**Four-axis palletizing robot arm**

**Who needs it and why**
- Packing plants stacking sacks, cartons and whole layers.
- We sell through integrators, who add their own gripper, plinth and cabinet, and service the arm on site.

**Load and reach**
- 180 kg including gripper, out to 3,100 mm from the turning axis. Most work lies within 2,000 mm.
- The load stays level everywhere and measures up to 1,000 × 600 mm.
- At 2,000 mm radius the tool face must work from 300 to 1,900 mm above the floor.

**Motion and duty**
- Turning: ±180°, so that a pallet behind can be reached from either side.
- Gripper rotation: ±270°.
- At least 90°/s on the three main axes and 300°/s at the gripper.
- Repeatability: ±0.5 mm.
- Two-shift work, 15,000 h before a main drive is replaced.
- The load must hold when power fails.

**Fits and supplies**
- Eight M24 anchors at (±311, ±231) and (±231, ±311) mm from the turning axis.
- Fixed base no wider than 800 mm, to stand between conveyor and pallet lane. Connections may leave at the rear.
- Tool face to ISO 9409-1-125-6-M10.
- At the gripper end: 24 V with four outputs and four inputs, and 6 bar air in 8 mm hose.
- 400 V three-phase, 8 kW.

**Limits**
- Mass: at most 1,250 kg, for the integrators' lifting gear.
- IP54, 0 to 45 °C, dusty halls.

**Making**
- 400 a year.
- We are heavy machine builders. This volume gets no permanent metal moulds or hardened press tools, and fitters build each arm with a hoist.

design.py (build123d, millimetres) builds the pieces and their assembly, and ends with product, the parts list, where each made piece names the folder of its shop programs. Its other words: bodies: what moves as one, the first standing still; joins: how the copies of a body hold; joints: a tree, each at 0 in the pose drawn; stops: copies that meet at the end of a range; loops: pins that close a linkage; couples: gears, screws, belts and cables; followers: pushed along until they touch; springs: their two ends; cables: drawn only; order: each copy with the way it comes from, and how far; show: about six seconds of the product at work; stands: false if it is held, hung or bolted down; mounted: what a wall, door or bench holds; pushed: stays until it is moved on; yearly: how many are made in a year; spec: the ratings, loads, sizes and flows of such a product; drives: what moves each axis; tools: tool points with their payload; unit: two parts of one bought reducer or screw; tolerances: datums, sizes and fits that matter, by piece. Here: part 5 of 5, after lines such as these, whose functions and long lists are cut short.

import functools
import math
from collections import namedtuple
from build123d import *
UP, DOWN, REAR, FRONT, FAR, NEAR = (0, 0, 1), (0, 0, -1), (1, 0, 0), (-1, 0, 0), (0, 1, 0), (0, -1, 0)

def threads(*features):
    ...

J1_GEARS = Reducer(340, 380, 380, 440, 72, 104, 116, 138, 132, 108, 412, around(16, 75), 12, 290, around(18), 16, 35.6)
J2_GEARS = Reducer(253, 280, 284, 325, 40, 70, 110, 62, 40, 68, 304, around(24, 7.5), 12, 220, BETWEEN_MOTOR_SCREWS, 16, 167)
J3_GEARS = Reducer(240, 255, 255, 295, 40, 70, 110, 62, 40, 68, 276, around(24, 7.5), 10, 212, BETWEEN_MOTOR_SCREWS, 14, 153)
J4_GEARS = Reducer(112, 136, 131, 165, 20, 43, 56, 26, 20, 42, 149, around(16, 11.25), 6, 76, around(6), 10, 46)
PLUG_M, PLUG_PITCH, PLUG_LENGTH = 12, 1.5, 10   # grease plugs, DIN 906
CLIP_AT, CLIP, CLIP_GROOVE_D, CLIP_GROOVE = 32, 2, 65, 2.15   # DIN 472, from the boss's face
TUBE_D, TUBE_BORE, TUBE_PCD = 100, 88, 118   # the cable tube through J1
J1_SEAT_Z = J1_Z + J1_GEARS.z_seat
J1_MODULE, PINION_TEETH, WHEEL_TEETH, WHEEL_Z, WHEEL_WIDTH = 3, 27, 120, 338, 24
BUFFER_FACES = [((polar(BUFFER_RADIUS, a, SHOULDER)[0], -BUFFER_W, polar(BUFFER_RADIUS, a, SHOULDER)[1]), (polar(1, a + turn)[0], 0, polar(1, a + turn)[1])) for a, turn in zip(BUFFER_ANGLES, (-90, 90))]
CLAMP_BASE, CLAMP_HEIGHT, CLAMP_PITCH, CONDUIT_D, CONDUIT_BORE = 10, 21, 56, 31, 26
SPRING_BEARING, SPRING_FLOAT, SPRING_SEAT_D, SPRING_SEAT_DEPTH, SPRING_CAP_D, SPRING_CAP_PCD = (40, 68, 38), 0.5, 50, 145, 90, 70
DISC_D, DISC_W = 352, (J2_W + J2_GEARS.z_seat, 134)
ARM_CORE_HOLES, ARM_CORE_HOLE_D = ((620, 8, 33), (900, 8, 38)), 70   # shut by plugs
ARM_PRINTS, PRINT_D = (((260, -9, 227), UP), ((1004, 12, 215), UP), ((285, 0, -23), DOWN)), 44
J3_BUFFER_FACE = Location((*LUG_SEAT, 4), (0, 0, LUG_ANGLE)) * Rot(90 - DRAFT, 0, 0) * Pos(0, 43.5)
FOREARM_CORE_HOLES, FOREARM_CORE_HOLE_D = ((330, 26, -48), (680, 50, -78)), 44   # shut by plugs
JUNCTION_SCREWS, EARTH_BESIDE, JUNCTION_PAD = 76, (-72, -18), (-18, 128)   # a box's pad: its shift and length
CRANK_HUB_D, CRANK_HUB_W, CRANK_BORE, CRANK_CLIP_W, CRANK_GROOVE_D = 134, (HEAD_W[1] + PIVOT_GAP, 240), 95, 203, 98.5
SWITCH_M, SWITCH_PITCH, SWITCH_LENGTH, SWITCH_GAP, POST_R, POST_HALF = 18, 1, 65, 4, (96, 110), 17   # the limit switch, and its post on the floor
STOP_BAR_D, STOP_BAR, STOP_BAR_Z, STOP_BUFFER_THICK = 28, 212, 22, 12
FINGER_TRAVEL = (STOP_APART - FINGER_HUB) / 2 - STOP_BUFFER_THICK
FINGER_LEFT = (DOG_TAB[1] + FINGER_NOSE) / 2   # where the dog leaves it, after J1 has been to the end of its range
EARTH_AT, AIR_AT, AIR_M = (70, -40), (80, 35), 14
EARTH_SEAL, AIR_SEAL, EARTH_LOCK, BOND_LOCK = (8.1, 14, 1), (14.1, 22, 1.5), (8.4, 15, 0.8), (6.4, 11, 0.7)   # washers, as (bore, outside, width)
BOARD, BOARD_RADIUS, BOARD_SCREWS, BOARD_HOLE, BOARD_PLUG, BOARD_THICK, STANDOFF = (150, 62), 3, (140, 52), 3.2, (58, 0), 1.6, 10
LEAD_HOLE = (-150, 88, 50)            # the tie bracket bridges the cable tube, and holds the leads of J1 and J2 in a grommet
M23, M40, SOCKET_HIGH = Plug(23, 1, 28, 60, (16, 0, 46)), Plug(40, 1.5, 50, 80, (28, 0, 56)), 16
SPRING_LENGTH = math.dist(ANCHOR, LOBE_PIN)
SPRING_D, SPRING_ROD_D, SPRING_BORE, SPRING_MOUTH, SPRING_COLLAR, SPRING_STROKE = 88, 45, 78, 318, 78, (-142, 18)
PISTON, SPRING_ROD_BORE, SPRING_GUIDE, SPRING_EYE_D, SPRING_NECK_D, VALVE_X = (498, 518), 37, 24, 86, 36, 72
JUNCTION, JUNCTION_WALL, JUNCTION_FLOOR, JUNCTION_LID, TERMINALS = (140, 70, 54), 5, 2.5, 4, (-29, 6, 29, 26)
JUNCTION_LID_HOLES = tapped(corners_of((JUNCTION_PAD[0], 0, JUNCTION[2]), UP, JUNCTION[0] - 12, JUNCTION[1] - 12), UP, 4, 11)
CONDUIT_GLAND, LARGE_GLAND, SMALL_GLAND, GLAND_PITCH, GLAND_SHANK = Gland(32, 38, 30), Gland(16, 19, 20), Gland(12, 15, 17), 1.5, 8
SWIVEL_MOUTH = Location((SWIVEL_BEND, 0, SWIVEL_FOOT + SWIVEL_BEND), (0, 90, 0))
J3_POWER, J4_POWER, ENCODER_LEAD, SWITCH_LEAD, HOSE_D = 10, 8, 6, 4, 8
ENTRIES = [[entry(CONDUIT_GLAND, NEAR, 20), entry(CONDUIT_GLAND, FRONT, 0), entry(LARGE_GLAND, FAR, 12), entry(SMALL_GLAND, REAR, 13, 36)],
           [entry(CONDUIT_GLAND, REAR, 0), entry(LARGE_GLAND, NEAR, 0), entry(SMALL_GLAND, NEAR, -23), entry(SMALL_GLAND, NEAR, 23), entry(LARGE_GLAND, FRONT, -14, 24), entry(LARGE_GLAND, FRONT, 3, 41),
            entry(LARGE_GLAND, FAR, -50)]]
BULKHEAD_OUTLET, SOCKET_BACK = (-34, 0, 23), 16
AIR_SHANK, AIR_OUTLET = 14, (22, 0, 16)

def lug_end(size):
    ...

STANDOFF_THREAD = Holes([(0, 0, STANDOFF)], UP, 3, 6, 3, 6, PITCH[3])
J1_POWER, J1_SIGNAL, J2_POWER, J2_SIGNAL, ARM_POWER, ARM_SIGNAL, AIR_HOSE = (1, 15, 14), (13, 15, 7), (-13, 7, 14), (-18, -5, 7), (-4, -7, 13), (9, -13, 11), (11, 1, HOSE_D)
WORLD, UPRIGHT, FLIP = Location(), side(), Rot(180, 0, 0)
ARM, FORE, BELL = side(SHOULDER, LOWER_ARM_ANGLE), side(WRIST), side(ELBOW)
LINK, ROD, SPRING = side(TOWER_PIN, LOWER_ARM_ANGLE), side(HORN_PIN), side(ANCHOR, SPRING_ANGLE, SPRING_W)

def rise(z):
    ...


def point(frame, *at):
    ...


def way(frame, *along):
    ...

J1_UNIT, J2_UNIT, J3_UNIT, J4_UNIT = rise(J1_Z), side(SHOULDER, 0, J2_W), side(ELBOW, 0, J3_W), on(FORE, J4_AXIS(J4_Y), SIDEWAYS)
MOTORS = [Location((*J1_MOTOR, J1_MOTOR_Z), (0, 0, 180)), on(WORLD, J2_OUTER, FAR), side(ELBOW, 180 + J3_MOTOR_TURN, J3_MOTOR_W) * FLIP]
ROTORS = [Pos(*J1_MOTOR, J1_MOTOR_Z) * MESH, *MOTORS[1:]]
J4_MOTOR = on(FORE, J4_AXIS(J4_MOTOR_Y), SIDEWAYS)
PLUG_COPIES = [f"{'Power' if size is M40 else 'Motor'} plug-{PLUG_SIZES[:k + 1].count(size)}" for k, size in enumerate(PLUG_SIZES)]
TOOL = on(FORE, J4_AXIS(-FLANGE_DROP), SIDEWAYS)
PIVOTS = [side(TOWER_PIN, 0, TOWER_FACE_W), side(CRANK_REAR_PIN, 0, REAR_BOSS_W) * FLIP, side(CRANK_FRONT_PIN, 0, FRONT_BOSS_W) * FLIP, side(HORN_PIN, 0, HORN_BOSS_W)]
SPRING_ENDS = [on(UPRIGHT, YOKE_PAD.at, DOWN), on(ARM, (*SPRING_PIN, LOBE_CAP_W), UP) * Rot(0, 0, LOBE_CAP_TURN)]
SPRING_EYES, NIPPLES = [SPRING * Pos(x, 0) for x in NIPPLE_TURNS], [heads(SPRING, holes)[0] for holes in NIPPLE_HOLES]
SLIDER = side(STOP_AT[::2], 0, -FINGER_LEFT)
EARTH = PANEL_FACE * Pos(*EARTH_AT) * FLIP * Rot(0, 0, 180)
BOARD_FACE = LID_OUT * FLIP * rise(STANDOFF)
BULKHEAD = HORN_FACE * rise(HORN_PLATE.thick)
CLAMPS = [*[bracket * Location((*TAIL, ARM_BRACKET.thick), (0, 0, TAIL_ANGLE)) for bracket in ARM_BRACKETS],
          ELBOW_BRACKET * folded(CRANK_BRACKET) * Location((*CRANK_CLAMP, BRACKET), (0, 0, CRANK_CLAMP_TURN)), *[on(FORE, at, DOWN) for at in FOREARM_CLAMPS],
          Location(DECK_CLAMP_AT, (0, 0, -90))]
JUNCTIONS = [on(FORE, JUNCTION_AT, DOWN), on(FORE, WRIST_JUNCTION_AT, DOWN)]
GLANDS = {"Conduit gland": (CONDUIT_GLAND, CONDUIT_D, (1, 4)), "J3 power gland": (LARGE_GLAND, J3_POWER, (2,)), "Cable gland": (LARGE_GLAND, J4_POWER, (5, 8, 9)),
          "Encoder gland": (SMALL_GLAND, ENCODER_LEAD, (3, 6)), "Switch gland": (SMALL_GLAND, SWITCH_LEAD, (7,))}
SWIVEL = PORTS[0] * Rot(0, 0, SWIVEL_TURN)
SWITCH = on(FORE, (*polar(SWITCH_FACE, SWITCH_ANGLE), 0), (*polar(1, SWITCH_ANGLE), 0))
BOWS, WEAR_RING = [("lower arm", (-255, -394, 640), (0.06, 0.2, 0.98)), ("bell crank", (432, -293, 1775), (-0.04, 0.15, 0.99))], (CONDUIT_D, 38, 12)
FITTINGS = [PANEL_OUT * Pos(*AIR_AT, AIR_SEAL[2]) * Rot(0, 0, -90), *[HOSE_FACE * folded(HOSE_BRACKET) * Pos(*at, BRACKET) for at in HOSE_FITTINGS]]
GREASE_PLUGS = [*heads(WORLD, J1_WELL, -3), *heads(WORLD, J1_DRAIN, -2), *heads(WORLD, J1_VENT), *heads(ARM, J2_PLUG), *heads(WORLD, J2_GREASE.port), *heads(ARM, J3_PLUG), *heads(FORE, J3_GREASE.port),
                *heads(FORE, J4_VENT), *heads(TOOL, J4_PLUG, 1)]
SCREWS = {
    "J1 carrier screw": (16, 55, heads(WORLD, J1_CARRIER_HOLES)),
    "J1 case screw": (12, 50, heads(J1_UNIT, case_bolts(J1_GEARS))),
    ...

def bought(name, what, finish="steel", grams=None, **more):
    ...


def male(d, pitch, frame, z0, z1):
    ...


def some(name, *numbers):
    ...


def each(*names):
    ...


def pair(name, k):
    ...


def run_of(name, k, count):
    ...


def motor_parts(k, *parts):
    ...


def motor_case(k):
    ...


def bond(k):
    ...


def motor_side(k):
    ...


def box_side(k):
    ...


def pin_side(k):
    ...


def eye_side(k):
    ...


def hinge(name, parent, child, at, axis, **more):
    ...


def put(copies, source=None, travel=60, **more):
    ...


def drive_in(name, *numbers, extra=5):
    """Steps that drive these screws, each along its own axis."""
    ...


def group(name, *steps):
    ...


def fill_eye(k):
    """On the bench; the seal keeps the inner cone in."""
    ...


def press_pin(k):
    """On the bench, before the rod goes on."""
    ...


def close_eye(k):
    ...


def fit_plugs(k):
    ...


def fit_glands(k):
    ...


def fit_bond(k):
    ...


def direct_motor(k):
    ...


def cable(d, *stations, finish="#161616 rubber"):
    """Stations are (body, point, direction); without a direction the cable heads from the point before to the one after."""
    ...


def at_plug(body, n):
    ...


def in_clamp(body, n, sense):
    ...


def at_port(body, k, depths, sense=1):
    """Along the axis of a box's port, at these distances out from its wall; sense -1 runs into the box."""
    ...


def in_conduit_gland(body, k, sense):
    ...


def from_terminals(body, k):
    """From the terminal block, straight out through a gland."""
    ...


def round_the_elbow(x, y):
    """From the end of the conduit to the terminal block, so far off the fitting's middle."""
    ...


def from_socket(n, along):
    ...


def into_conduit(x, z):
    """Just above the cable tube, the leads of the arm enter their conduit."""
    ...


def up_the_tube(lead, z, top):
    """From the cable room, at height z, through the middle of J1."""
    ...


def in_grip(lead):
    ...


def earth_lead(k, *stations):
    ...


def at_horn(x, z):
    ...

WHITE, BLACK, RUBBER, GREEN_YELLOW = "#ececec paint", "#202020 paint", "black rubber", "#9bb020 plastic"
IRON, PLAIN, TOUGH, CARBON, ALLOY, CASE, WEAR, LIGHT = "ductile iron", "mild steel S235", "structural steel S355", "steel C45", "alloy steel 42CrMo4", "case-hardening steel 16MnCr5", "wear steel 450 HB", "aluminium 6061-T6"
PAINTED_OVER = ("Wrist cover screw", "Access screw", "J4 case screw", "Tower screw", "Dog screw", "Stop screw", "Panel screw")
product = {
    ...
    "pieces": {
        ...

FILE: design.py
        **bought("Stop bar", f"hard-chromed piston rod bar {STOP_BAR_D} f7 x {STOP_BAR}, quenched and tempered", "chrome", material=ALLOY), **bought("Clamp nut", "ISO4032 M5"),
        **bought("Standoff", f"blind self-clinching standoff M3 x {STANDOFF}", threads=threads(STANDOFF_THREAD)),
        **bought("Earth seal", "bonded seal M8, steel ring with an NBR lip"), **bought("Air seal", "bonded seal M14, steel ring with an NBR lip"),
        **bought("Bond washer", "serrated lock washer DIN 6798 M6"), **bought("Bond lug", "ring lug M6 for 6 mm2", "tin"),
        **bought("Earth lock washer", "serrated lock washer DIN 6798 M8"), **bought("Earth lug", "ring lug M8 for 16 mm2", "tin"), **bought("Earth nut", "ISO4032 M8"),
        **bought("Cable grommet", f"split cable grommet for an {TUBE_BORE} bore, with a core of seven holes that turns in a sealing lip", RUBBER, material="rubber NBR"),
        **bought("Tube liner", f"cable protection bush for an {TUBE_BORE} bore", "#202020 plastic", material="PA6"),
        **bought("Lead grommet", f"split cable grommet with strain relief, four holes, for a {LEAD_HOLE[2]} hole", RUBBER, material="rubber NBR"),
        **bought("Arm plug", f"blanking plug for a {ARM_CORE_HOLE_D} hole", "#ececec plastic", material="rubber EPDM"),
        **bought("Forearm plug", f"blanking plug for a {FOREARM_CORE_HOLE_D} hole", "#ececec plastic", material="rubber EPDM"),
        **bought("Core plug", f"blanking plug for a {PRINT_D} hole", "#ececec plastic", material="rubber EPDM"),
        **bought("Grease plug", "screw plug DIN 906 M12 x 1.5", "blackened steel", threads=[male(PLUG_M, PLUG_PITCH, WORLD, 0, -PLUG_LENGTH)]),
        # Harness
        **bought("Base socket", "heavy-duty modular connector socket with cable clamp, size 24 B, 500 V 70 A", "#dcdcdc paint", 450),
        **bought("Socket gasket", "flange gasket for a size 24 B socket", RUBBER, material="rubber NBR"),
        **bought("Bulkhead housing", "harness bulkhead connector with conduit glands, 500 V 70 A", "#202020 plastic", 500),
        **{name: {"bought": "die-cast terminal box {} x {} x {} with {} threaded entries and a keyed plug-in terminal block, IP65, 500 V 70 A".format(*JUNCTION, len(entries)), "finish": BLACK, "grams": 520,
                  "threads": threads(*entries, JUNCTION_LID_HOLES)} for name, entries in zip(("Junction box", "Wrist junction box"), ENTRIES)},
        **bought("Junction lid", "lid with moulded-in gasket for a terminal box {} x {}".format(*JUNCTION), BLACK, 100),
        **{name: {"bought": f"{'conduit fitting' if gland is CONDUIT_GLAND else 'cable gland'} M{gland.thread} x {GLAND_PITCH} for {grips} mm, with strain relief, IP66", "finish": "#202020 plastic", "material": "PA6",
                  "threads": [male(gland.thread, GLAND_PITCH, WORLD, 0, -GLAND_SHANK)]} for name, (gland, grips, _) in GLANDS.items()},
        **bought("Conduit elbow", f"swivel conduit elbow 90 degrees, M{CONDUIT_GLAND.thread} x {GLAND_PITCH} for {CONDUIT_D} mm, with strain relief, IP66", "#202020 plastic", material="PA6",
                 threads=[male(CONDUIT_GLAND.thread, GLAND_PITCH, WORLD, 0, -GLAND_SHANK)]),
        **bought("Tool socket", "panel socket M12, 12 poles, 30 V 1.5 A, with an M16 x 1.5 shank", "nickel", 25, threads=[male(LARGE_GLAND.thread, GLAND_PITCH, WORLD, 0, -GLAND_SHANK)]),
        **bought("Limit switch", "inductive safety switch M18 x 1, 8 mm range, 24 V 0.1 A, two outputs, with its lead", "nickel", 70, threads=[male(SWITCH_M, SWITCH_PITCH, WORLD, 8, SWITCH_LENGTH - 5)]),
        **bought("Switch nut", "lock nut M18 x 1 for a proximity switch", "nickel", threads=[{**male(SWITCH_M, SWITCH_PITCH, WORLD, 0, 4), "male": False}]),
        **bought("Conduit ring", f"split wear ring for {CONDUIT_D} mm corrugated conduit", "#202020 plastic", material="PA6"),
        **bought("Conduit clamp", f"conduit clamp for {CONDUIT_D} mm corrugated conduit", "#202020 plastic", 35, material="PA6"),
        **bought("Motor plug", "angled M23 servo plug, keyed, 630 V 30 A", "#262626 paint", 120, threads=[{**male(*M23[:2], WORLD, 2, SOCKET_HIGH), "male": False}]),
        **bought("Power plug", "angled M40 servo plug, keyed, 630 V 70 A", "#262626 paint", 380, threads=[{**male(*M40[:2], WORLD, 2, SOCKET_HIGH), "male": False}]),
        **bought("Air fitting", "push-in bulkhead elbow for 8 mm hose, M14 x 1", "nickel", 45, threads=[male(AIR_M, 1, WORLD, 0, -AIR_SHANK)]), **bought("Fitting nut", "ISO4035 M14x1"),

        **{name: {"bought": f"ISO4762 M{size}x{length}", **({"finish": WHITE} if name in PAINTED_OVER else {})} for name, (size, length, _) in SCREWS.items()},
    },
    # Both dowels of the dog take the stop's blow, so they are round. Their holes are reamed through the dog while it is screwed to its turret, and the two stay a pair.
    "tolerances": {"together": [["Turret", "J1 dog"]]},
    "bodies": {
        "base": ["Base-1"],
        "stop finger": ["Stop finger-1", "Stop bar-1"],
        "turret": [*each("Turret", "J1 reducer case", "J1 case O-ring", "J1 case screw", "Centre bearing outer", "Tube seal", "Pinion bearing outer", "Seat circlip", "Pinion seal", "J1 dog", "Dog screw", "Buffer screw",
                         "Link tower", "Tower screw", "Balancer yoke", "Yoke screw", "Balancer pin", "Balancer bush", "Balancer bearing inner", "Balancer cap", "J2 reducer carrier", "J2 reducer discs", "J2 carrier O-ring", "J2 carrier screw", "Input seal",
                         "Tie bracket", "Tie bracket screw", "Lead grommet", "Horn plate", "Horn plate screw", "Bulkhead housing", "Bulkhead screw"),
                   *pair("J2 buffer", 1), *run_of("Balancer cap screw", 1, 4), *motor_side(1), *motor_side(2), *pin_side(1), *bond(2), *some("Grease plug", 3, 5), *run_of("Dowel", 1, 4), *pair("Diamond pin", 1), "Conduit clamp-6", *pair("Clamp screw", 5)],
        "J1 centre gear": each("J1 centre gear", "J1 wheel", "Wheel screw", "Centre bearing inner"),
        "J1 rotor": each("Motor rotor", "Motor key", "J1 pinion", "Pinion bearing inner", "Pinion circlip"),
        "J2 rotor": ["Motor rotor-2", "Motor key-2", "J2 input gear-1", "Input gear screw-1"],
        "J3 rotor": ["J3 motor rotor-1", "Motor key-3", "J3 input gear-1", "Input gear screw-2"],
        "J4 rotor": each("J4 motor rotor", "J4 motor key", "J4 input gear", "J4 input gear screw"),
        "lower arm": [*each("Lower arm", "J2 reducer case", "J2 case O-ring", "J2 case screw", "J3 reducer case", "J3 case O-ring", "J3 case screw", "Elbow pin", "Elbow pin screw", "Crank sleeve", "Crank shim",
                            "Elbow washer", "Elbow screw"), *pair("Crank cone", 1), *[f"Balancer {part}-2" for part in ("pin", "bush", "bearing inner", "cap")], *run_of("Balancer cap screw", 2, 4), *pair("Arm bracket", 1),
                      *run_of("Bracket screw", 1, 4), *pair("Conduit clamp", 1), *run_of("Clamp screw", 1, 4), *some("Grease plug", 4, 6), "Conduit ring-1", *pair("Arm plug", 1), *run_of("Core plug", 1, 3)],
        "balancer rod": ["Balancer rod-1", "Balancer bellows-1", "Balancer bearing-1", "Grease nipple-1"],
        "balancer tube": ["Balancer tube-1", "Balancer bearing-2", "Grease nipple-2"],
        "forearm": [*each("Forearm", "J3 reducer carrier", "J3 reducer discs", "J3 carrier O-ring", "J3 carrier screw", "Access cover", "Access screw", "J3 buffer", "J3 buffer screw", "Wrist shaft", "Wrist sleeve",
                          "Junction box", "Conduit elbow"), "Input seal-2", *motor_side(3), *box_side(1),
                    *pair("Wrist cone", 1), *some("Conduit clamp", 4, 5), *run_of("Clamp screw", 2, 4), *pair("Forearm plug", 1), *bond(3), "Grease plug-7"],
        "bell crank": [*each("Bell crank", "Crank seal", "Crank circlip", "Elbow cap", "Crank bracket"), *pair("Crank cup", 1), *pin_side(2), *pin_side(3), *pair("Bracket screw", 3), "Conduit clamp-3",
                       *each("Crank clamp screw"), *pair("Clamp nut", 1), "Conduit ring-2"],
        "rear link": ["Rear link-1", *eye_side(1), *eye_side(2)],
        "upper rod": ["Upper rod-1", *eye_side(3), *eye_side(4)],
        "wrist": [*each("Wrist housing", "Wrist cover screw", "J4 reducer case", "J4 case O-ring", "J4 case screw", "J4 zero block", "Zero block screw", "J4 motor screw", "J4 input seal", "Hose bracket", "Hose bracket screw", "Tool socket",
                        "Wrist junction box", "Limit switch", "Switch nut"),
                  *motor_case(4), *PLUG_COPIES[6:], *pair("Wrist seal", 1), *pair("Wrist cup", 1), *pair("Wrist shim", 1), *pair("Wrist cover", 1), *pin_side(4), *box_side(2),
                  *some("Air fitting", 2, 3), *some("Fitting nut", 2, 3), *bond(4), "Grease plug-8"],
        "flange": [*each("Tool flange", "Flange screw", "J4 reducer carrier", "J4 carrier O-ring", "J4 tick plate", "Tick plate screw"), "Diamond pin-3", "Grease plug-9"],
    },
    "joins": [
        *[[f"Rod pin-{k}", boss, "press"] for k, boss in enumerate(("Link tower-1", "Bell crank-1", "Bell crank-1", "Wrist housing-1"), 1)],
        *[[f"Boss cap-{k}", boss, "press"] for k, boss in enumerate(("Link tower-1", "Bell crank-1", "Bell crank-1", "Wrist housing-1"), 1)],
        *[[copy, rod, "snap" if "circlip" in copy else "press"] for k, rod in enumerate(("Rear link-1", "Rear link-1", "Upper rod-1", "Upper rod-1"), 1) for copy in eye_side(k)],
        *[[cone, f"Rod pin-{k}", "press"] for k in (1, 2, 3, 4) for cone in pair("Eye cone", k)],
        *[[copy, "Bell crank-1", "press"] for copy in (*pair("Crank cup", 1), "Crank seal-1", "Elbow cap-1")], ["Crank circlip-1", "Bell crank-1", "snap"],
        *[[cone, "Elbow pin-1", "press"] for cone in pair("Crank cone", 1)],
        *[[copy, "Wrist shaft-1", "press"] for copy in ("Forearm-1", *pair("Wrist cone", 1))],
        *[[copy, "Wrist housing-1", "press"] for copy in (*pair("Wrist seal", 1), *pair("Wrist cup", 1), "J4 input seal-1")],
        *[[copy, "Turret-1", "press"] for copy in each("Centre bearing outer", "Tube seal", "Pinion bearing outer", "Pinion seal", "Input seal")], ["Input seal-2", "Forearm-1", "press"],
        ["Centre bearing inner-1", "J1 centre gear-1", "press"], ["Pinion bearing inner-1", "J1 pinion-1", "press"], ["Pinion circlip-1", "J1 pinion-1", "snap"], ["Seat circlip-1", "Turret-1", "snap"],
        *[[dowel, "Turret-1", "press"] for dowel in (*run_of("Dowel", 1, 4), *pair("Diamond pin", 1))], ["Diamond pin-3", "Tool flange-1", "press"],
        ["Balancer bearing-1", "Balancer rod-1", "press"], ["Balancer bearing-2", "Balancer tube-1", "press"],
        ["Stop finger-1", "Stop bar-1", "press"], *[[f"Stop buffer-{k}", f"Stop block-{k}", "glue"] for k in (1, 2)],
        *[[copy, "Lower arm-1", "press"] for copy in run_of("Core plug", 1, 3)], ["Tube liner-1", "Cable tube-1", "press"],
        *[[copy, link, "press"] for name, link in (("Arm plug", "Lower arm-1"), ("Forearm plug", "Forearm-1")) for copy in pair(name, 1)],
        ["Cable grommet-1", "Cable tube-1", "press"], ["Lead grommet-1", "Tie bracket-1", "press"],
        # A standoff is pressed in until its head lies flush and the sheet flows into the groove under it; head and groove are left out
        *[[copy, "Battery lid-1", "press"] for copy in run_of("Standoff", 1, 4)],
    ],
    "joints": [
        hinge("J1", "base", "turret", (0, 0, J1_SEAT_Z), UP, range=[-180, 180]),
        # From upright the lower arm leans 40 back and 90 forward; it stands 30 back.
        hinge("J2", "turret", "lower arm", point(ARM, 0, 0, DISC_W[0]), NEAR, range=[-10, 120], after={"J3": 7}),
        # The controller couples the two: J3 - J2, the forearm's rise over level, stays between -108 and +17. The upper parallelogram folds flat at +37, and at +17
        # its rod carries 4.3 kN. At +20 the limit switch in the wrist, which needs no encoder, cuts the drives, and the brake stops the forearm from full speed within 14 more.
        # The pad under the forearm's lug stops the fold toward the lower arm.
        hinge("J3", "lower arm", "forearm", point(BELL, 0, 0, 0), FAR, range=[-17, 108], after={"J2": 91}),
        hinge("wrist pivot", "forearm", "wrist", point(FORE, 0, 0, 0), NEAR),
        hinge("J4", "wrist", "flange", point(J4_UNIT, 0, 0, 0), UP, range=[-360, 360]),
        hinge("crank pivot", "lower arm", "bell crank", point(BELL, 0, 0, CRANK_CLIP_W), NEAR),
        hinge("link pivot", "turret", "rear link", point(PIVOTS[0], 0, 0, CLIP_AT), NEAR),
        hinge("rod pivot", "bell crank", "upper rod", point(PIVOTS[2], 0, 0, CLIP_AT), NEAR),
        hinge("balancer pivot", "turret", "balancer rod", point(SPRING, 0, 0, 0), NEAR),
        {"name": "balancer stroke", "type": "slide", "on": "balancer rod", "moves": "balancer tube", "at": point(SPRING, PISTON[0], 0, 0), "axis": way(SPRING, *REAR), "range": list(SPRING_STROKE)},
        hinge("J1 centre gear", "turret", "J1 centre gear", (0, 0, WHEEL_Z), UP),
        *[hinge(f"J{k} rotor", parent, f"J{k} rotor", point(motor, 0, 0, 0), way(motor, *UP)) for k, parent, motor in zip((1, 2, 3, 4), ("turret", "turret", "forearm", "wrist"), [*MOTORS, J4_MOTOR])],
        {"name": "stop finger", "type": "slide", "on": "base", "moves": "stop finger", "at": point(SLIDER, 0, STOP_BAR_Z, 0), "axis": list(FAR), "range": [k * FINGER_TRAVEL - FINGER_LEFT for k in (-1, 1)]},
    ],
    "stops": [{"joint": "stop finger", "at": k * FINGER_TRAVEL - FINGER_LEFT, "between": ["Stop finger-1", stop]} for k, stop in zip((-1, 1), pair("Stop buffer", 1))],
    "followers": [{"joint": "stop finger", "between": ["Stop finger-1", "J1 dog-1"], "pushed": True}],
    "loops": [
        {"between": ["rear link", "bell crank"], "at": point(PIVOTS[1], 0, 0, CLIP_AT), "axis": list(NEAR)},
        {"between": ["upper rod", "wrist"], "at": point(PIVOTS[3], 0, 0, CLIP_AT), "axis": list(NEAR)},
        {"between": ["balancer tube", "lower arm"], "at": point(SPRING, SPRING_LENGTH, 0, 0), "axis": list(NEAR)},
    ],
    "couples": [
        {"follows": "J1 centre gear", "drive": "J1", "ratio": -J1_GEARS.ratio, "between": ["J1 centre gear-1", "J1 reducer carrier-1"], "unit": True},
        {"follows": "J1 rotor", "drive": "J1 centre gear", "ratio": -WHEEL_TEETH / PINION_TEETH, "between": ["J1 pinion-1", "J1 wheel-1"]},
        {"follows": "J2 rotor", "drive": "J2", "ratio": J2_GEARS.ratio, "between": ["J2 input gear-1", "J2 reducer case-1"], "unit": True},
        {"follows": "J3 rotor", "drive": "J3", "ratio": J3_GEARS.ratio, "between": ["J3 input gear-1", "J3 reducer carrier-1"], "unit": True},
        {"follows": "J4 rotor", "drive": "J4", "ratio": J4_GEARS.ratio, "between": ["J4 input gear-1", "J4 reducer carrier-1"], "unit": True},
    ],
    "springs": [{"copy": "Balancer bellows-1", "from": ["balancer rod", point(SPRING, SPRING_COLLAR, 0, 0)], "to": ["balancer tube", point(SPRING, SPRING_MOUTH, 0, 0)]}],
    # The reducers set the ratings. A reducer's rated torque gives it 6000 h at 15 rpm, and it may take its peak at every start and stop.
    # J3 holds 3540 N m with 180 kg (the rods carry the wrist's moment), which leaves 5700 to accelerate with. Loaded for half of its travel, with 6000 at each start and a mean of 5 rpm, it lasts 20000 h.
    # At full stretch the weights and 180 kg ask 10100 N m of J2, of which the balancer leaves 5600. Within 2 m it leaves 3800 at most, within 2.5 m 5100, and beyond that 5960; the motor holds 6000.
    # J2's main bearing sets the balancer's charge: at full stretch, after a quick stroke and with J1 at full speed, spring, weights and swing load it with 39.6 of the 40 kN allowed.
    # The balancer tilts it with 5.4 kN m at most. The controller starts and stops J1 at its rated torque, which makes 8.5 of the 11 allowed; an emergency stop makes 13 of 22.
    # The balancer's own bearings carry 0.43 of their dynamic rating at most, and last 80000 h.
    "drives": [
        {"joint": "J1", "by": ["Motor stator-1", "Motor rotor-1"], "rated": 3100, "peak": 7800, "speed": 114, "brake": True},
        {"joint": "J2", "by": ["Motor stator-2", "Motor rotor-2"], "rated": 4900, "peak": 12250, "speed": 108, "brake": True},
        {"joint": "J3", "by": ["J3 motor stator-1", "J3 motor rotor-1"], "rated": 3700, "peak": 9300, "speed": 118, "brake": True},
        {"joint": "J4", "by": ["J4 motor stator-1", "J4 motor rotor-1"], "rated": 350, "peak": 1000, "speed": 390, "brake": True},
    ],
    "tools": [{"on": "Tool flange-1", "at": point(TOOL, 0, 0, 0), "payload_kg": 180}],
    # Supply, from the cabinet through the two base sockets. The stop buttons on cabinet and pendant cut the drives and drop the brakes.
    #   400 V AC, three phases: a servo driver for each motor; J1 and J2 24 A on 6 mm2, J3 19 A on 4 mm2, J4 6 A on 1.5 mm2; socket 1
    #     The drivers are fused, and limit the current to the reducers' peak torque: 31, 46 and 39 A through contacts of 70 A, and for J4 16 A through contacts of 30 A
    #   Earth: a core in each power cable bonds its motor; connector plate, base, turret, forearm and wrist each have a lead and a screw of their own
    #   24 V DC, 4.5 A: a brake output for each motor, 1.2 A (J4 0.8 A), on a pair in its power cable; socket 1
    #   24 V DC, 1.5 A: the gripper's supply, with four outputs for its valves and four inputs for its sensors, in the arm's signal cable; socket 2 to the tool socket
    #   24 V DC, 0.1 A: the limit switch, whose two outputs lie in series with the stop buttons, in the arm's signal cable; socket 2 to the wrist's box
    #   5 V DC, 1 A: an encoder input for each motor, with its winding sensor, on shielded pairs; socket 2
    #   3.6 V, under 1 mA: the battery board keeps the encoders' turn counts, and joins their cables at socket 2
    #   Air, 6 bar, in 8 mm hose: from the base to the two fittings at the wrist, which feed the gripper's valves. J3 and J4 share one harness from the base to the junction boxes.
    # The arm's two cables and the hose run on inside the conduit and through its fittings into both boxes, and the hose forks in the second; inside the conduit they are not drawn
    # From their clamps at the base sockets to those on the turret, 0.9 m, the leads are loose cores in greased sleeves, which twist half a turn; they are drawn as round cables
    "cables": [
        cable(J1_POWER[2], from_socket(1, 45), ("base", (280, 18, 125)), *up_the_tube(J1_POWER, 110, 400), *in_grip(J1_POWER), ("turret", (-44, 185, 535)), at_plug("turret", 1)),
        cable(J1_SIGNAL[2], from_socket(2, 45), ("base", (280, 20, 63)), *up_the_tube(J1_SIGNAL, 70, 420), *in_grip(J1_SIGNAL), ("turret", (-8, 142, 525)), ("turret", (-4, 128, 700)), at_plug("turret", 2)),
        cable(J2_POWER[2], from_socket(1, 25), ("base", (280, -5, 122)), *up_the_tube(J2_POWER, 90, 400), *in_grip(J2_POWER), ("turret", (-78, 220, 495)), at_plug("turret", 3)),
        cable(J2_SIGNAL[2], from_socket(2, 25), ("base", (280, -12, 60)), *up_the_tube(J2_SIGNAL, 50, 420), *in_grip(J2_SIGNAL), ("turret", (-72, 160, 480)), ("turret", (-130, 285, 515)), at_plug("turret", 4)),
        cable(ARM_POWER[2], from_socket(1, -20), ("base", (280, -40, 118)), *up_the_tube(ARM_POWER, 80, 364), into_conduit(-5.5, 0)),
        cable(ARM_SIGNAL[2], from_socket(2, -20), ("base", (280, -45, 63)), *up_the_tube(ARM_SIGNAL, 62, 374), into_conduit(5, 4)),
        cable(AIR_HOSE[2], ("base", point(FITTINGS[0], 0, 0, -AIR_SHANK), FRONT), ("base", (280, 50, 118)), *up_the_tube(AIR_HOSE, 128, 376), into_conduit(5, -6), finish="#d8d8d8 plastic"),
        cable(CONDUIT_D, into_conduit(0, 0), *in_clamp("turret", 6, 1), *at_horn(0, 0)),
        cable(6, from_socket(1, 52), ("base", (478, 0, 116), DOWN), ("base", (495, 6, 70)), ("base", point(EARTH * rise(EARTH_LOCK[2]), *lug_end(8)), FAR), finish=GREEN_YELLOW),
        earth_lead(1, from_socket(1, -45), ("base", (300, -78, 138)), ("base", (230, -46, 138))),
        earth_lead(2, *[(body, at, FAR) for body, at, _ in at_horn(2, -19)[::-1]], ("turret", (84, -206, 398))),
        *[earth_lead(n + 2, (body, point(JUNCTIONS[n - 1], TERMINALS[0], -EARTH_BESIDE[1], JUNCTION_FLOOR + BOND_LOCK[2] + 3), FRONT)) for n, body in ((1, "forearm"), (2, "wrist"))],
        cable(4, ("base", point(BOARD_FACE, *BOARD_PLUG, BOARD_THICK), NEAR), ("base", (75, 240, 75)), ("base", (200, 90, 45)), ("base", (400, 10, 48)), ("base", from_socket(2, 52)[1], REAR)),
        # The conduit: up the lower arm, round the elbow, over the bell crank and down to the forearm; its bows are the slack for the joints
        cable(CONDUIT_D, ("turret", point(BULKHEAD, *BULKHEAD_OUTLET), FRONT), ("turret", (-90, -330, 440)), ("turret", (-205, -382, 520)), BOWS[0], ("lower arm", (-185, -333, 748)),
              *in_clamp("lower arm", 1, -1), ("lower arm", (-48, -262, 985)), ("lower arm", (71, -255, 1227)), ("lower arm", (185, -259, 1422)), *in_clamp("lower arm", 2, 1),
              ("lower arm", (335, -268, 1610)), ("bell crank", (410, -292, 1697)), BOWS[1], ("bell crank", (396, -262, 1866)), ("bell crank", (310, -225, 1970)),
              *in_clamp("bell crank", 3, -1), ("bell crank", (159, -139, 2094)), ("bell crank", (161, -68, 2112)), ("forearm", (288, 87, 2108)), ("forearm", (415, 231, 2126)), ("forearm", (433, 306, 2044)),
              ("forearm", (378, 304, 1945)), *[("forearm", point(SWIVEL * SWIVEL_MOUTH, 0, 0, z), way(SWIVEL * SWIVEL_MOUTH, *DOWN)) for z in (CONDUIT_GLAND.high, 6)]),
        cable(ARM_POWER[2], *round_the_elbow(-2, -5.5)), cable(ARM_SIGNAL[2], *round_the_elbow(-2, 6.5)),
        cable(J3_POWER, *from_terminals("forearm", 2), ("forearm", (222, 170, 1739)), ("forearm", (243, 202, 1739)), at_plug("forearm", 5)),
        cable(ENCODER_LEAD, *from_terminals("forearm", 3), ("forearm", (311, 202, 1829)), ("forearm", (317, 272, 1852)), at_plug("forearm", 6)),
        cable(CONDUIT_D, *in_conduit_gland("forearm", 1, 1), *in_clamp("forearm", 4, -1), *in_clamp("forearm", 5, -1), ("forearm", (-680, 145, 1800)),
              ("wrist", (-843, 174, 1773)), *in_conduit_gland("wrist", 4, -1)),
        cable(J4_POWER, *from_terminals("wrist", 5), ("wrist", (-1100, 110, 1835)), at_plug("wrist", 7)),
        cable(ENCODER_LEAD, *from_terminals("wrist", 6), ("wrist", (-1159, 113, 1831)), ("wrist", (-1268, 76, 1815)), ("wrist", (-1298, 30, 1828)), at_plug("wrist", 8)),
        cable(SWITCH_LEAD, *from_terminals("wrist", 7), ("wrist", (-1078, 100, 1818)), ("wrist", (-1088, 55, 1770)), ("wrist", (-1098, 18, 1728)), ("wrist", point(SWITCH, 0, 0, SWITCH_LENGTH), way(SWITCH, *DOWN))),
        *[cable(HOSE_D, *at_port("wrist", k, (-GLAND_SHANK, LARGE_GLAND.high)), ("wrist", point(fitting, *AIR_OUTLET), FRONT), finish="#e8e8e8 plastic") for fitting, k in zip(FITTINGS[1:], (8, 9))],
    ],
    "order": [
        put("Base-1"),
        group("cable tube", put("Cable tube-1"), put("Tube O-ring-1", DOWN, 30)), put("@cable tube", UP), *drive_in("Tube screw"),
        *[group(f"block {k}", put(f"Stop block-{k}"), put(f"Stop buffer-{k}", source, 10)) for k, source in ((1, FAR), (2, NEAR))],
        group("stop", put("Stop bar-1"), put("Stop finger-1", NEAR, STOP_BAR), put("@block 1", NEAR, 100), put("@block 2", FAR, 100)),
        put("@stop", UP), *drive_in("Stop screw"),
        group("J1 reducer", put(each("J1 reducer case", "J1 reducer carrier", "J1 centre gear")), put("J1 case O-ring-1", UP), put("J1 carrier O-ring-1", DOWN, 10), put("J1 wheel-1", UP), *drive_in("Wheel screw")),
        # The centre gear is pushed home through the reducer's bore, against an anvil on the bearing's inner ring; the seal goes in once the anvil is out
        group("turret", put("Turret-1"), put(each("Centre bearing inner", "Centre bearing outer"), DOWN, 100), put("@J1 reducer", DOWN, 120), *drive_in("J1 case screw"), put("Tube seal-1", UP, 20),
              put(["Dowel-1", "Diamond pin-1"], UP, 20), put(["Dowel-2", "Diamond pin-2"], REAR, 20), put(pair("Dowel", 2), DOWN, 20), put("J1 dog-1", DOWN, 30), *drive_in("Dog screw")),
        put("@turret", UP, 230), *drive_in("J1 carrier screw"), *fit_bond(1), put("Tube liner-1", path=[[0, 0, 25], [0, -110, 0], [0, 0, 450]]),
        group("J1 pinion", put("J1 pinion-1"), put(each("Pinion bearing inner", "Pinion bearing outer"), UP, 100), put("Pinion circlip-1", UP, 80)),
        put("@J1 pinion", UP, 170), put("Seat circlip-1", UP, 90), put("Pinion seal-1", UP, 90),
        group("motor 1", put(motor_case(1) + motor_parts(1, "rotor")), put("Motor key-1", way(ROTORS[0], *REAR), 10)),
        put("@motor 1", UP, 90), *drive_in("Motor screw", 1, 2, 3, 4), put("Tie bracket-1", UP, 20), *drive_in("Tie bracket screw"), put("Lead grommet-1", NEAR, 20), *fit_plugs(1), *fit_bond(2),
        put("Conduit clamp-6", UP, 20), *drive_in("Clamp screw", 9, 10),
        *[put(f"J2 buffer-{k}", out, 20) for k, (_, out) in enumerate(BUFFER_FACES, 1)], *drive_in("Buffer screw"),
        *[group(f"{name} reducer", put([f"{name} reducer {part}-1" for part in ("case", "carrier", "discs")]), put(f"{name} case O-ring-1", NEAR), put(f"{name} carrier O-ring-1", FAR, 10)) for name in ("J2", "J3")],
        group("lower arm", put("Lower arm-1"), put([*pair("Arm plug", 1), "Core plug-3"], FAR, 15), put(pair("Core plug", 1), NEAR, 15),
              put("Elbow pin-1", FAR, 200), *drive_in("Elbow pin screw"), put("@J2 reducer", FAR, 80), *drive_in("J2 case screw"), put("@J3 reducer", FAR, 80), *drive_in("J3 case screw")),
        put("@lower arm", NEAR, 400), *drive_in("J2 carrier screw"), *direct_motor(2), *fit_plugs(2),
        group("forearm", put("Forearm-1"), put(pair("Forearm plug", 1), FAR, 15), put("J3 buffer-1", way(FORE * J3_BUFFER_FACE, *UP), 10), *drive_in("J3 buffer screw")),
        put("@forearm", FAR, 100), *drive_in("J3 carrier screw"), *direct_motor(3), put("Access cover-1", NEAR, 20), *drive_in("Access screw"),
        group("balancer", put(each("Balancer rod", "Balancer tube", "Balancer bellows")), *[put([f"Balancer bearing-{k}", f"Balancer bearing inner-{k}"], NEAR) for k in (1, 2)],
              *[put(f"Grease nipple-{k}", way(nipple, *UP), 10) for k, nipple in enumerate(NIPPLES, 1)]),
        group("yoke", put("Balancer yoke-1"), put("Balancer bush-1", FAR, SPRING_SEAT_DEPTH + 20)), put("Balancer bush-2", NEAR, SPRING_SEAT_DEPTH + 5),
        put("@balancer", way(SPRING, *FRONT), SPRING_LENGTH + 100), put("@yoke", REAR, 100), *drive_in("Yoke screw"),
        *[put(f"{name}-{k}", way(end, *UP), travel) for k, end in enumerate(SPRING_ENDS, 1) for name, travel in (("Balancer pin", SPRING_SEAT_DEPTH + 5), ("Balancer cap", 20))], *drive_in("Balancer cap screw"),

        group("tower", put("Link tower-1"), *press_pin(1)), put("@tower", UP, 40), *drive_in("Tower screw"),
        group("rear link", put("Rear link-1"), *fill_eye(1), *fill_eye(2)), put("@rear link", NEAR, 70), *close_eye(1),
        group("J4 reducer", put(each("J4 reducer case", "J4 reducer carrier")), put("J4 case O-ring-1", UP, 30), put("J4 carrier O-ring-1", DOWN, 10)),
        group("motor 4", put(motor_case(4) + motor_parts(4, "rotor")), put("J4 motor key-1", REAR, 10), put("J4 input gear-1", DOWN, 50), *drive_in("J4 input gear screw")),
        group("flange", put("Tool flange-1"), put("Diamond pin-3", UP, 20), put("J4 tick plate-1", FRONT, 10), *drive_in("Tick plate screw")),
        group("wrist", put("Wrist housing-1"), *press_pin(4)[:2], put("J4 input seal-1", DOWN), put("@J4 reducer", DOWN), *drive_in("J4 case screw"), put("J4 zero block-1", DOWN, 40), *drive_in("Zero block screw"),
              put("@flange", DOWN, 20), *drive_in("Flange screw"), put("@motor 4", path=[[0, 0, 66], [80, 0, 0], [0, 0, 300]]), *drive_in("J4 motor screw", extra=150), press_pin(4)[2],
              put("Limit switch-1", way(SWITCH, *DOWN), SWITCH_LENGTH), put("Switch nut-1", path=[way(SWITCH, 0, 0, 35), [0, 0, 300]]), *fit_plugs(4)),
        put("@wrist", FRONT, 150), put("Wrist shaft-1", NEAR, 180), put("Wrist sleeve-1", FAR),
        *[put(f"Wrist {part}-{k}", source) for k, source in ((1, NEAR), (2, FAR)) for part in ("seal", "cone", "cup")],
        *[put(f"Wrist {part}-{k}", source) for k, source in ((1, NEAR), (2, FAR)) for part in ("shim", "cover")], *drive_in("Wrist cover screw"),
        group("upper rod", put("Upper rod-1"), *fill_eye(3), *fill_eye(4)), put("@upper rod", NEAR, 70), *close_eye(4),
        # The bell crank goes onto the elbow pin, and its two pins into the free eyes of the rods
        group("bell crank", put("Bell crank-1"), *press_pin(2), *press_pin(3), put("Crank circlip-1", NEAR), put("Crank cup-1", FAR), put("Crank cup-2", NEAR), put("Crank cone-1", FAR), put("Crank seal-1", FAR)),
        put("Crank sleeve-1", NEAR, 80), put("@bell crank", NEAR, 100), put("Crank shim-1", NEAR), put("Crank cone-2", NEAR), put("Elbow washer-1", NEAR), *drive_in("Elbow screw"), put("Elbow cap-1", NEAR, 20),
        *close_eye(2), *close_eye(3),
        put("Horn plate-1", NEAR, 20), *drive_in("Horn plate screw"), put("Bulkhead housing-1", NEAR, 20), *drive_in("Bulkhead screw"),
        put([*pair("Arm bracket", 1), "Crank bracket-1"], NEAR, 100), *drive_in("Bracket screw"),
        *[put(f"Conduit clamp-{k}", way(clamp, *UP), 20) for k, clamp in enumerate(CLAMPS[:5], 1)], *drive_in("Clamp screw", *range(1, 9)), *drive_in("Crank clamp screw"), put(pair("Clamp nut", 1), way(CLAMPS[2], *DOWN), 10),
        group("junction box", put("Junction box-1"), put("Conduit elbow-1", UP, 12), *fit_glands(1)), group("wrist box", put("Wrist junction box-1"), put("Tool socket-1", DOWN, 12), *fit_glands(2)),
        put("@junction box", FAR, 250), put("@wrist box", FAR, 100), *drive_in("Junction screw", extra=JUNCTION[2]), *fit_bond(3), *fit_bond(4),
        put(pair("Junction lid", 1), FAR, 250), *drive_in("Junction lid screw"), *fit_plugs(3),
        put(pair("Conduit ring", 1), NEAR, 40), put("Hose bracket-1", FAR, 20), *drive_in("Hose bracket screw"),
        put(some("Air fitting", 2, 3), UP, 30), put(some("Fitting nut", 2, 3), DOWN, 30),
        group("connector plate", put("Connector plate-1"), put(pair("Socket gasket", 1), REAR, 10), put(pair("Base socket", 1), REAR, 30), *drive_in("Socket screw"), put("Earth seal-1", REAR, 10), *drive_in("Earth stud"),
              *[put(copy, FRONT, 25) for copy in each("Earth lock washer", "Earth lug", "Earth nut")],
              put("Air seal-1", REAR, 10), put("Air fitting-1", REAR, 30), put("Fitting nut-1", FRONT, 30)),
        put("Connector gasket-1", REAR, 10), put("@connector plate", REAR, 40), *drive_in("Panel screw"),
        group("battery lid", put("Battery lid-1"), put(run_of("Standoff", 1, 4), FAR, 15), put("Battery board-1", NEAR, 20), *drive_in("Board screw")),
        put("Lid gasket-1", FAR, 10), put("@battery lid", FAR, 50), *drive_in("Lid screw"),
        put("Cable grommet-1", DOWN, 40), put("Floor gasket-1", DOWN, 10), put("Floor cover-1", DOWN, 20), *drive_in("Floor screw"),
        *[put(f"Grease plug-{k}", way(plug, *UP), 15) for k, plug in enumerate(GREASE_PLUGS, 1)],
    ],
    "show": [{"move": {"J2": 55, "J3": 22}, "seconds": 1.1}, {"move": {"J2": 25, "J3": 25}, "seconds": 0.7}, {"move": {"J1": 95, "J4": -180, "J2": 45, "J3": 55}, "seconds": 1.4},
             {"move": {"J2": 82, "J3": 62}, "seconds": 0.9}, {"move": {"J2": 45, "J3": 50}, "seconds": 0.7}, {"move": {"J1": 0, "J2": 0, "J3": 0, "J4": 0}, "seconds": 1.4}],
    "stands": False,
    "mounted": ["Base-1"],   # by eight M24 anchors, which belong to the site
    "spec": {"grams": 1120000, "volts": 400, "watts": 8000, "ip": 54, "mates": [["Tool flange-1", "PCD 125"]]},
}
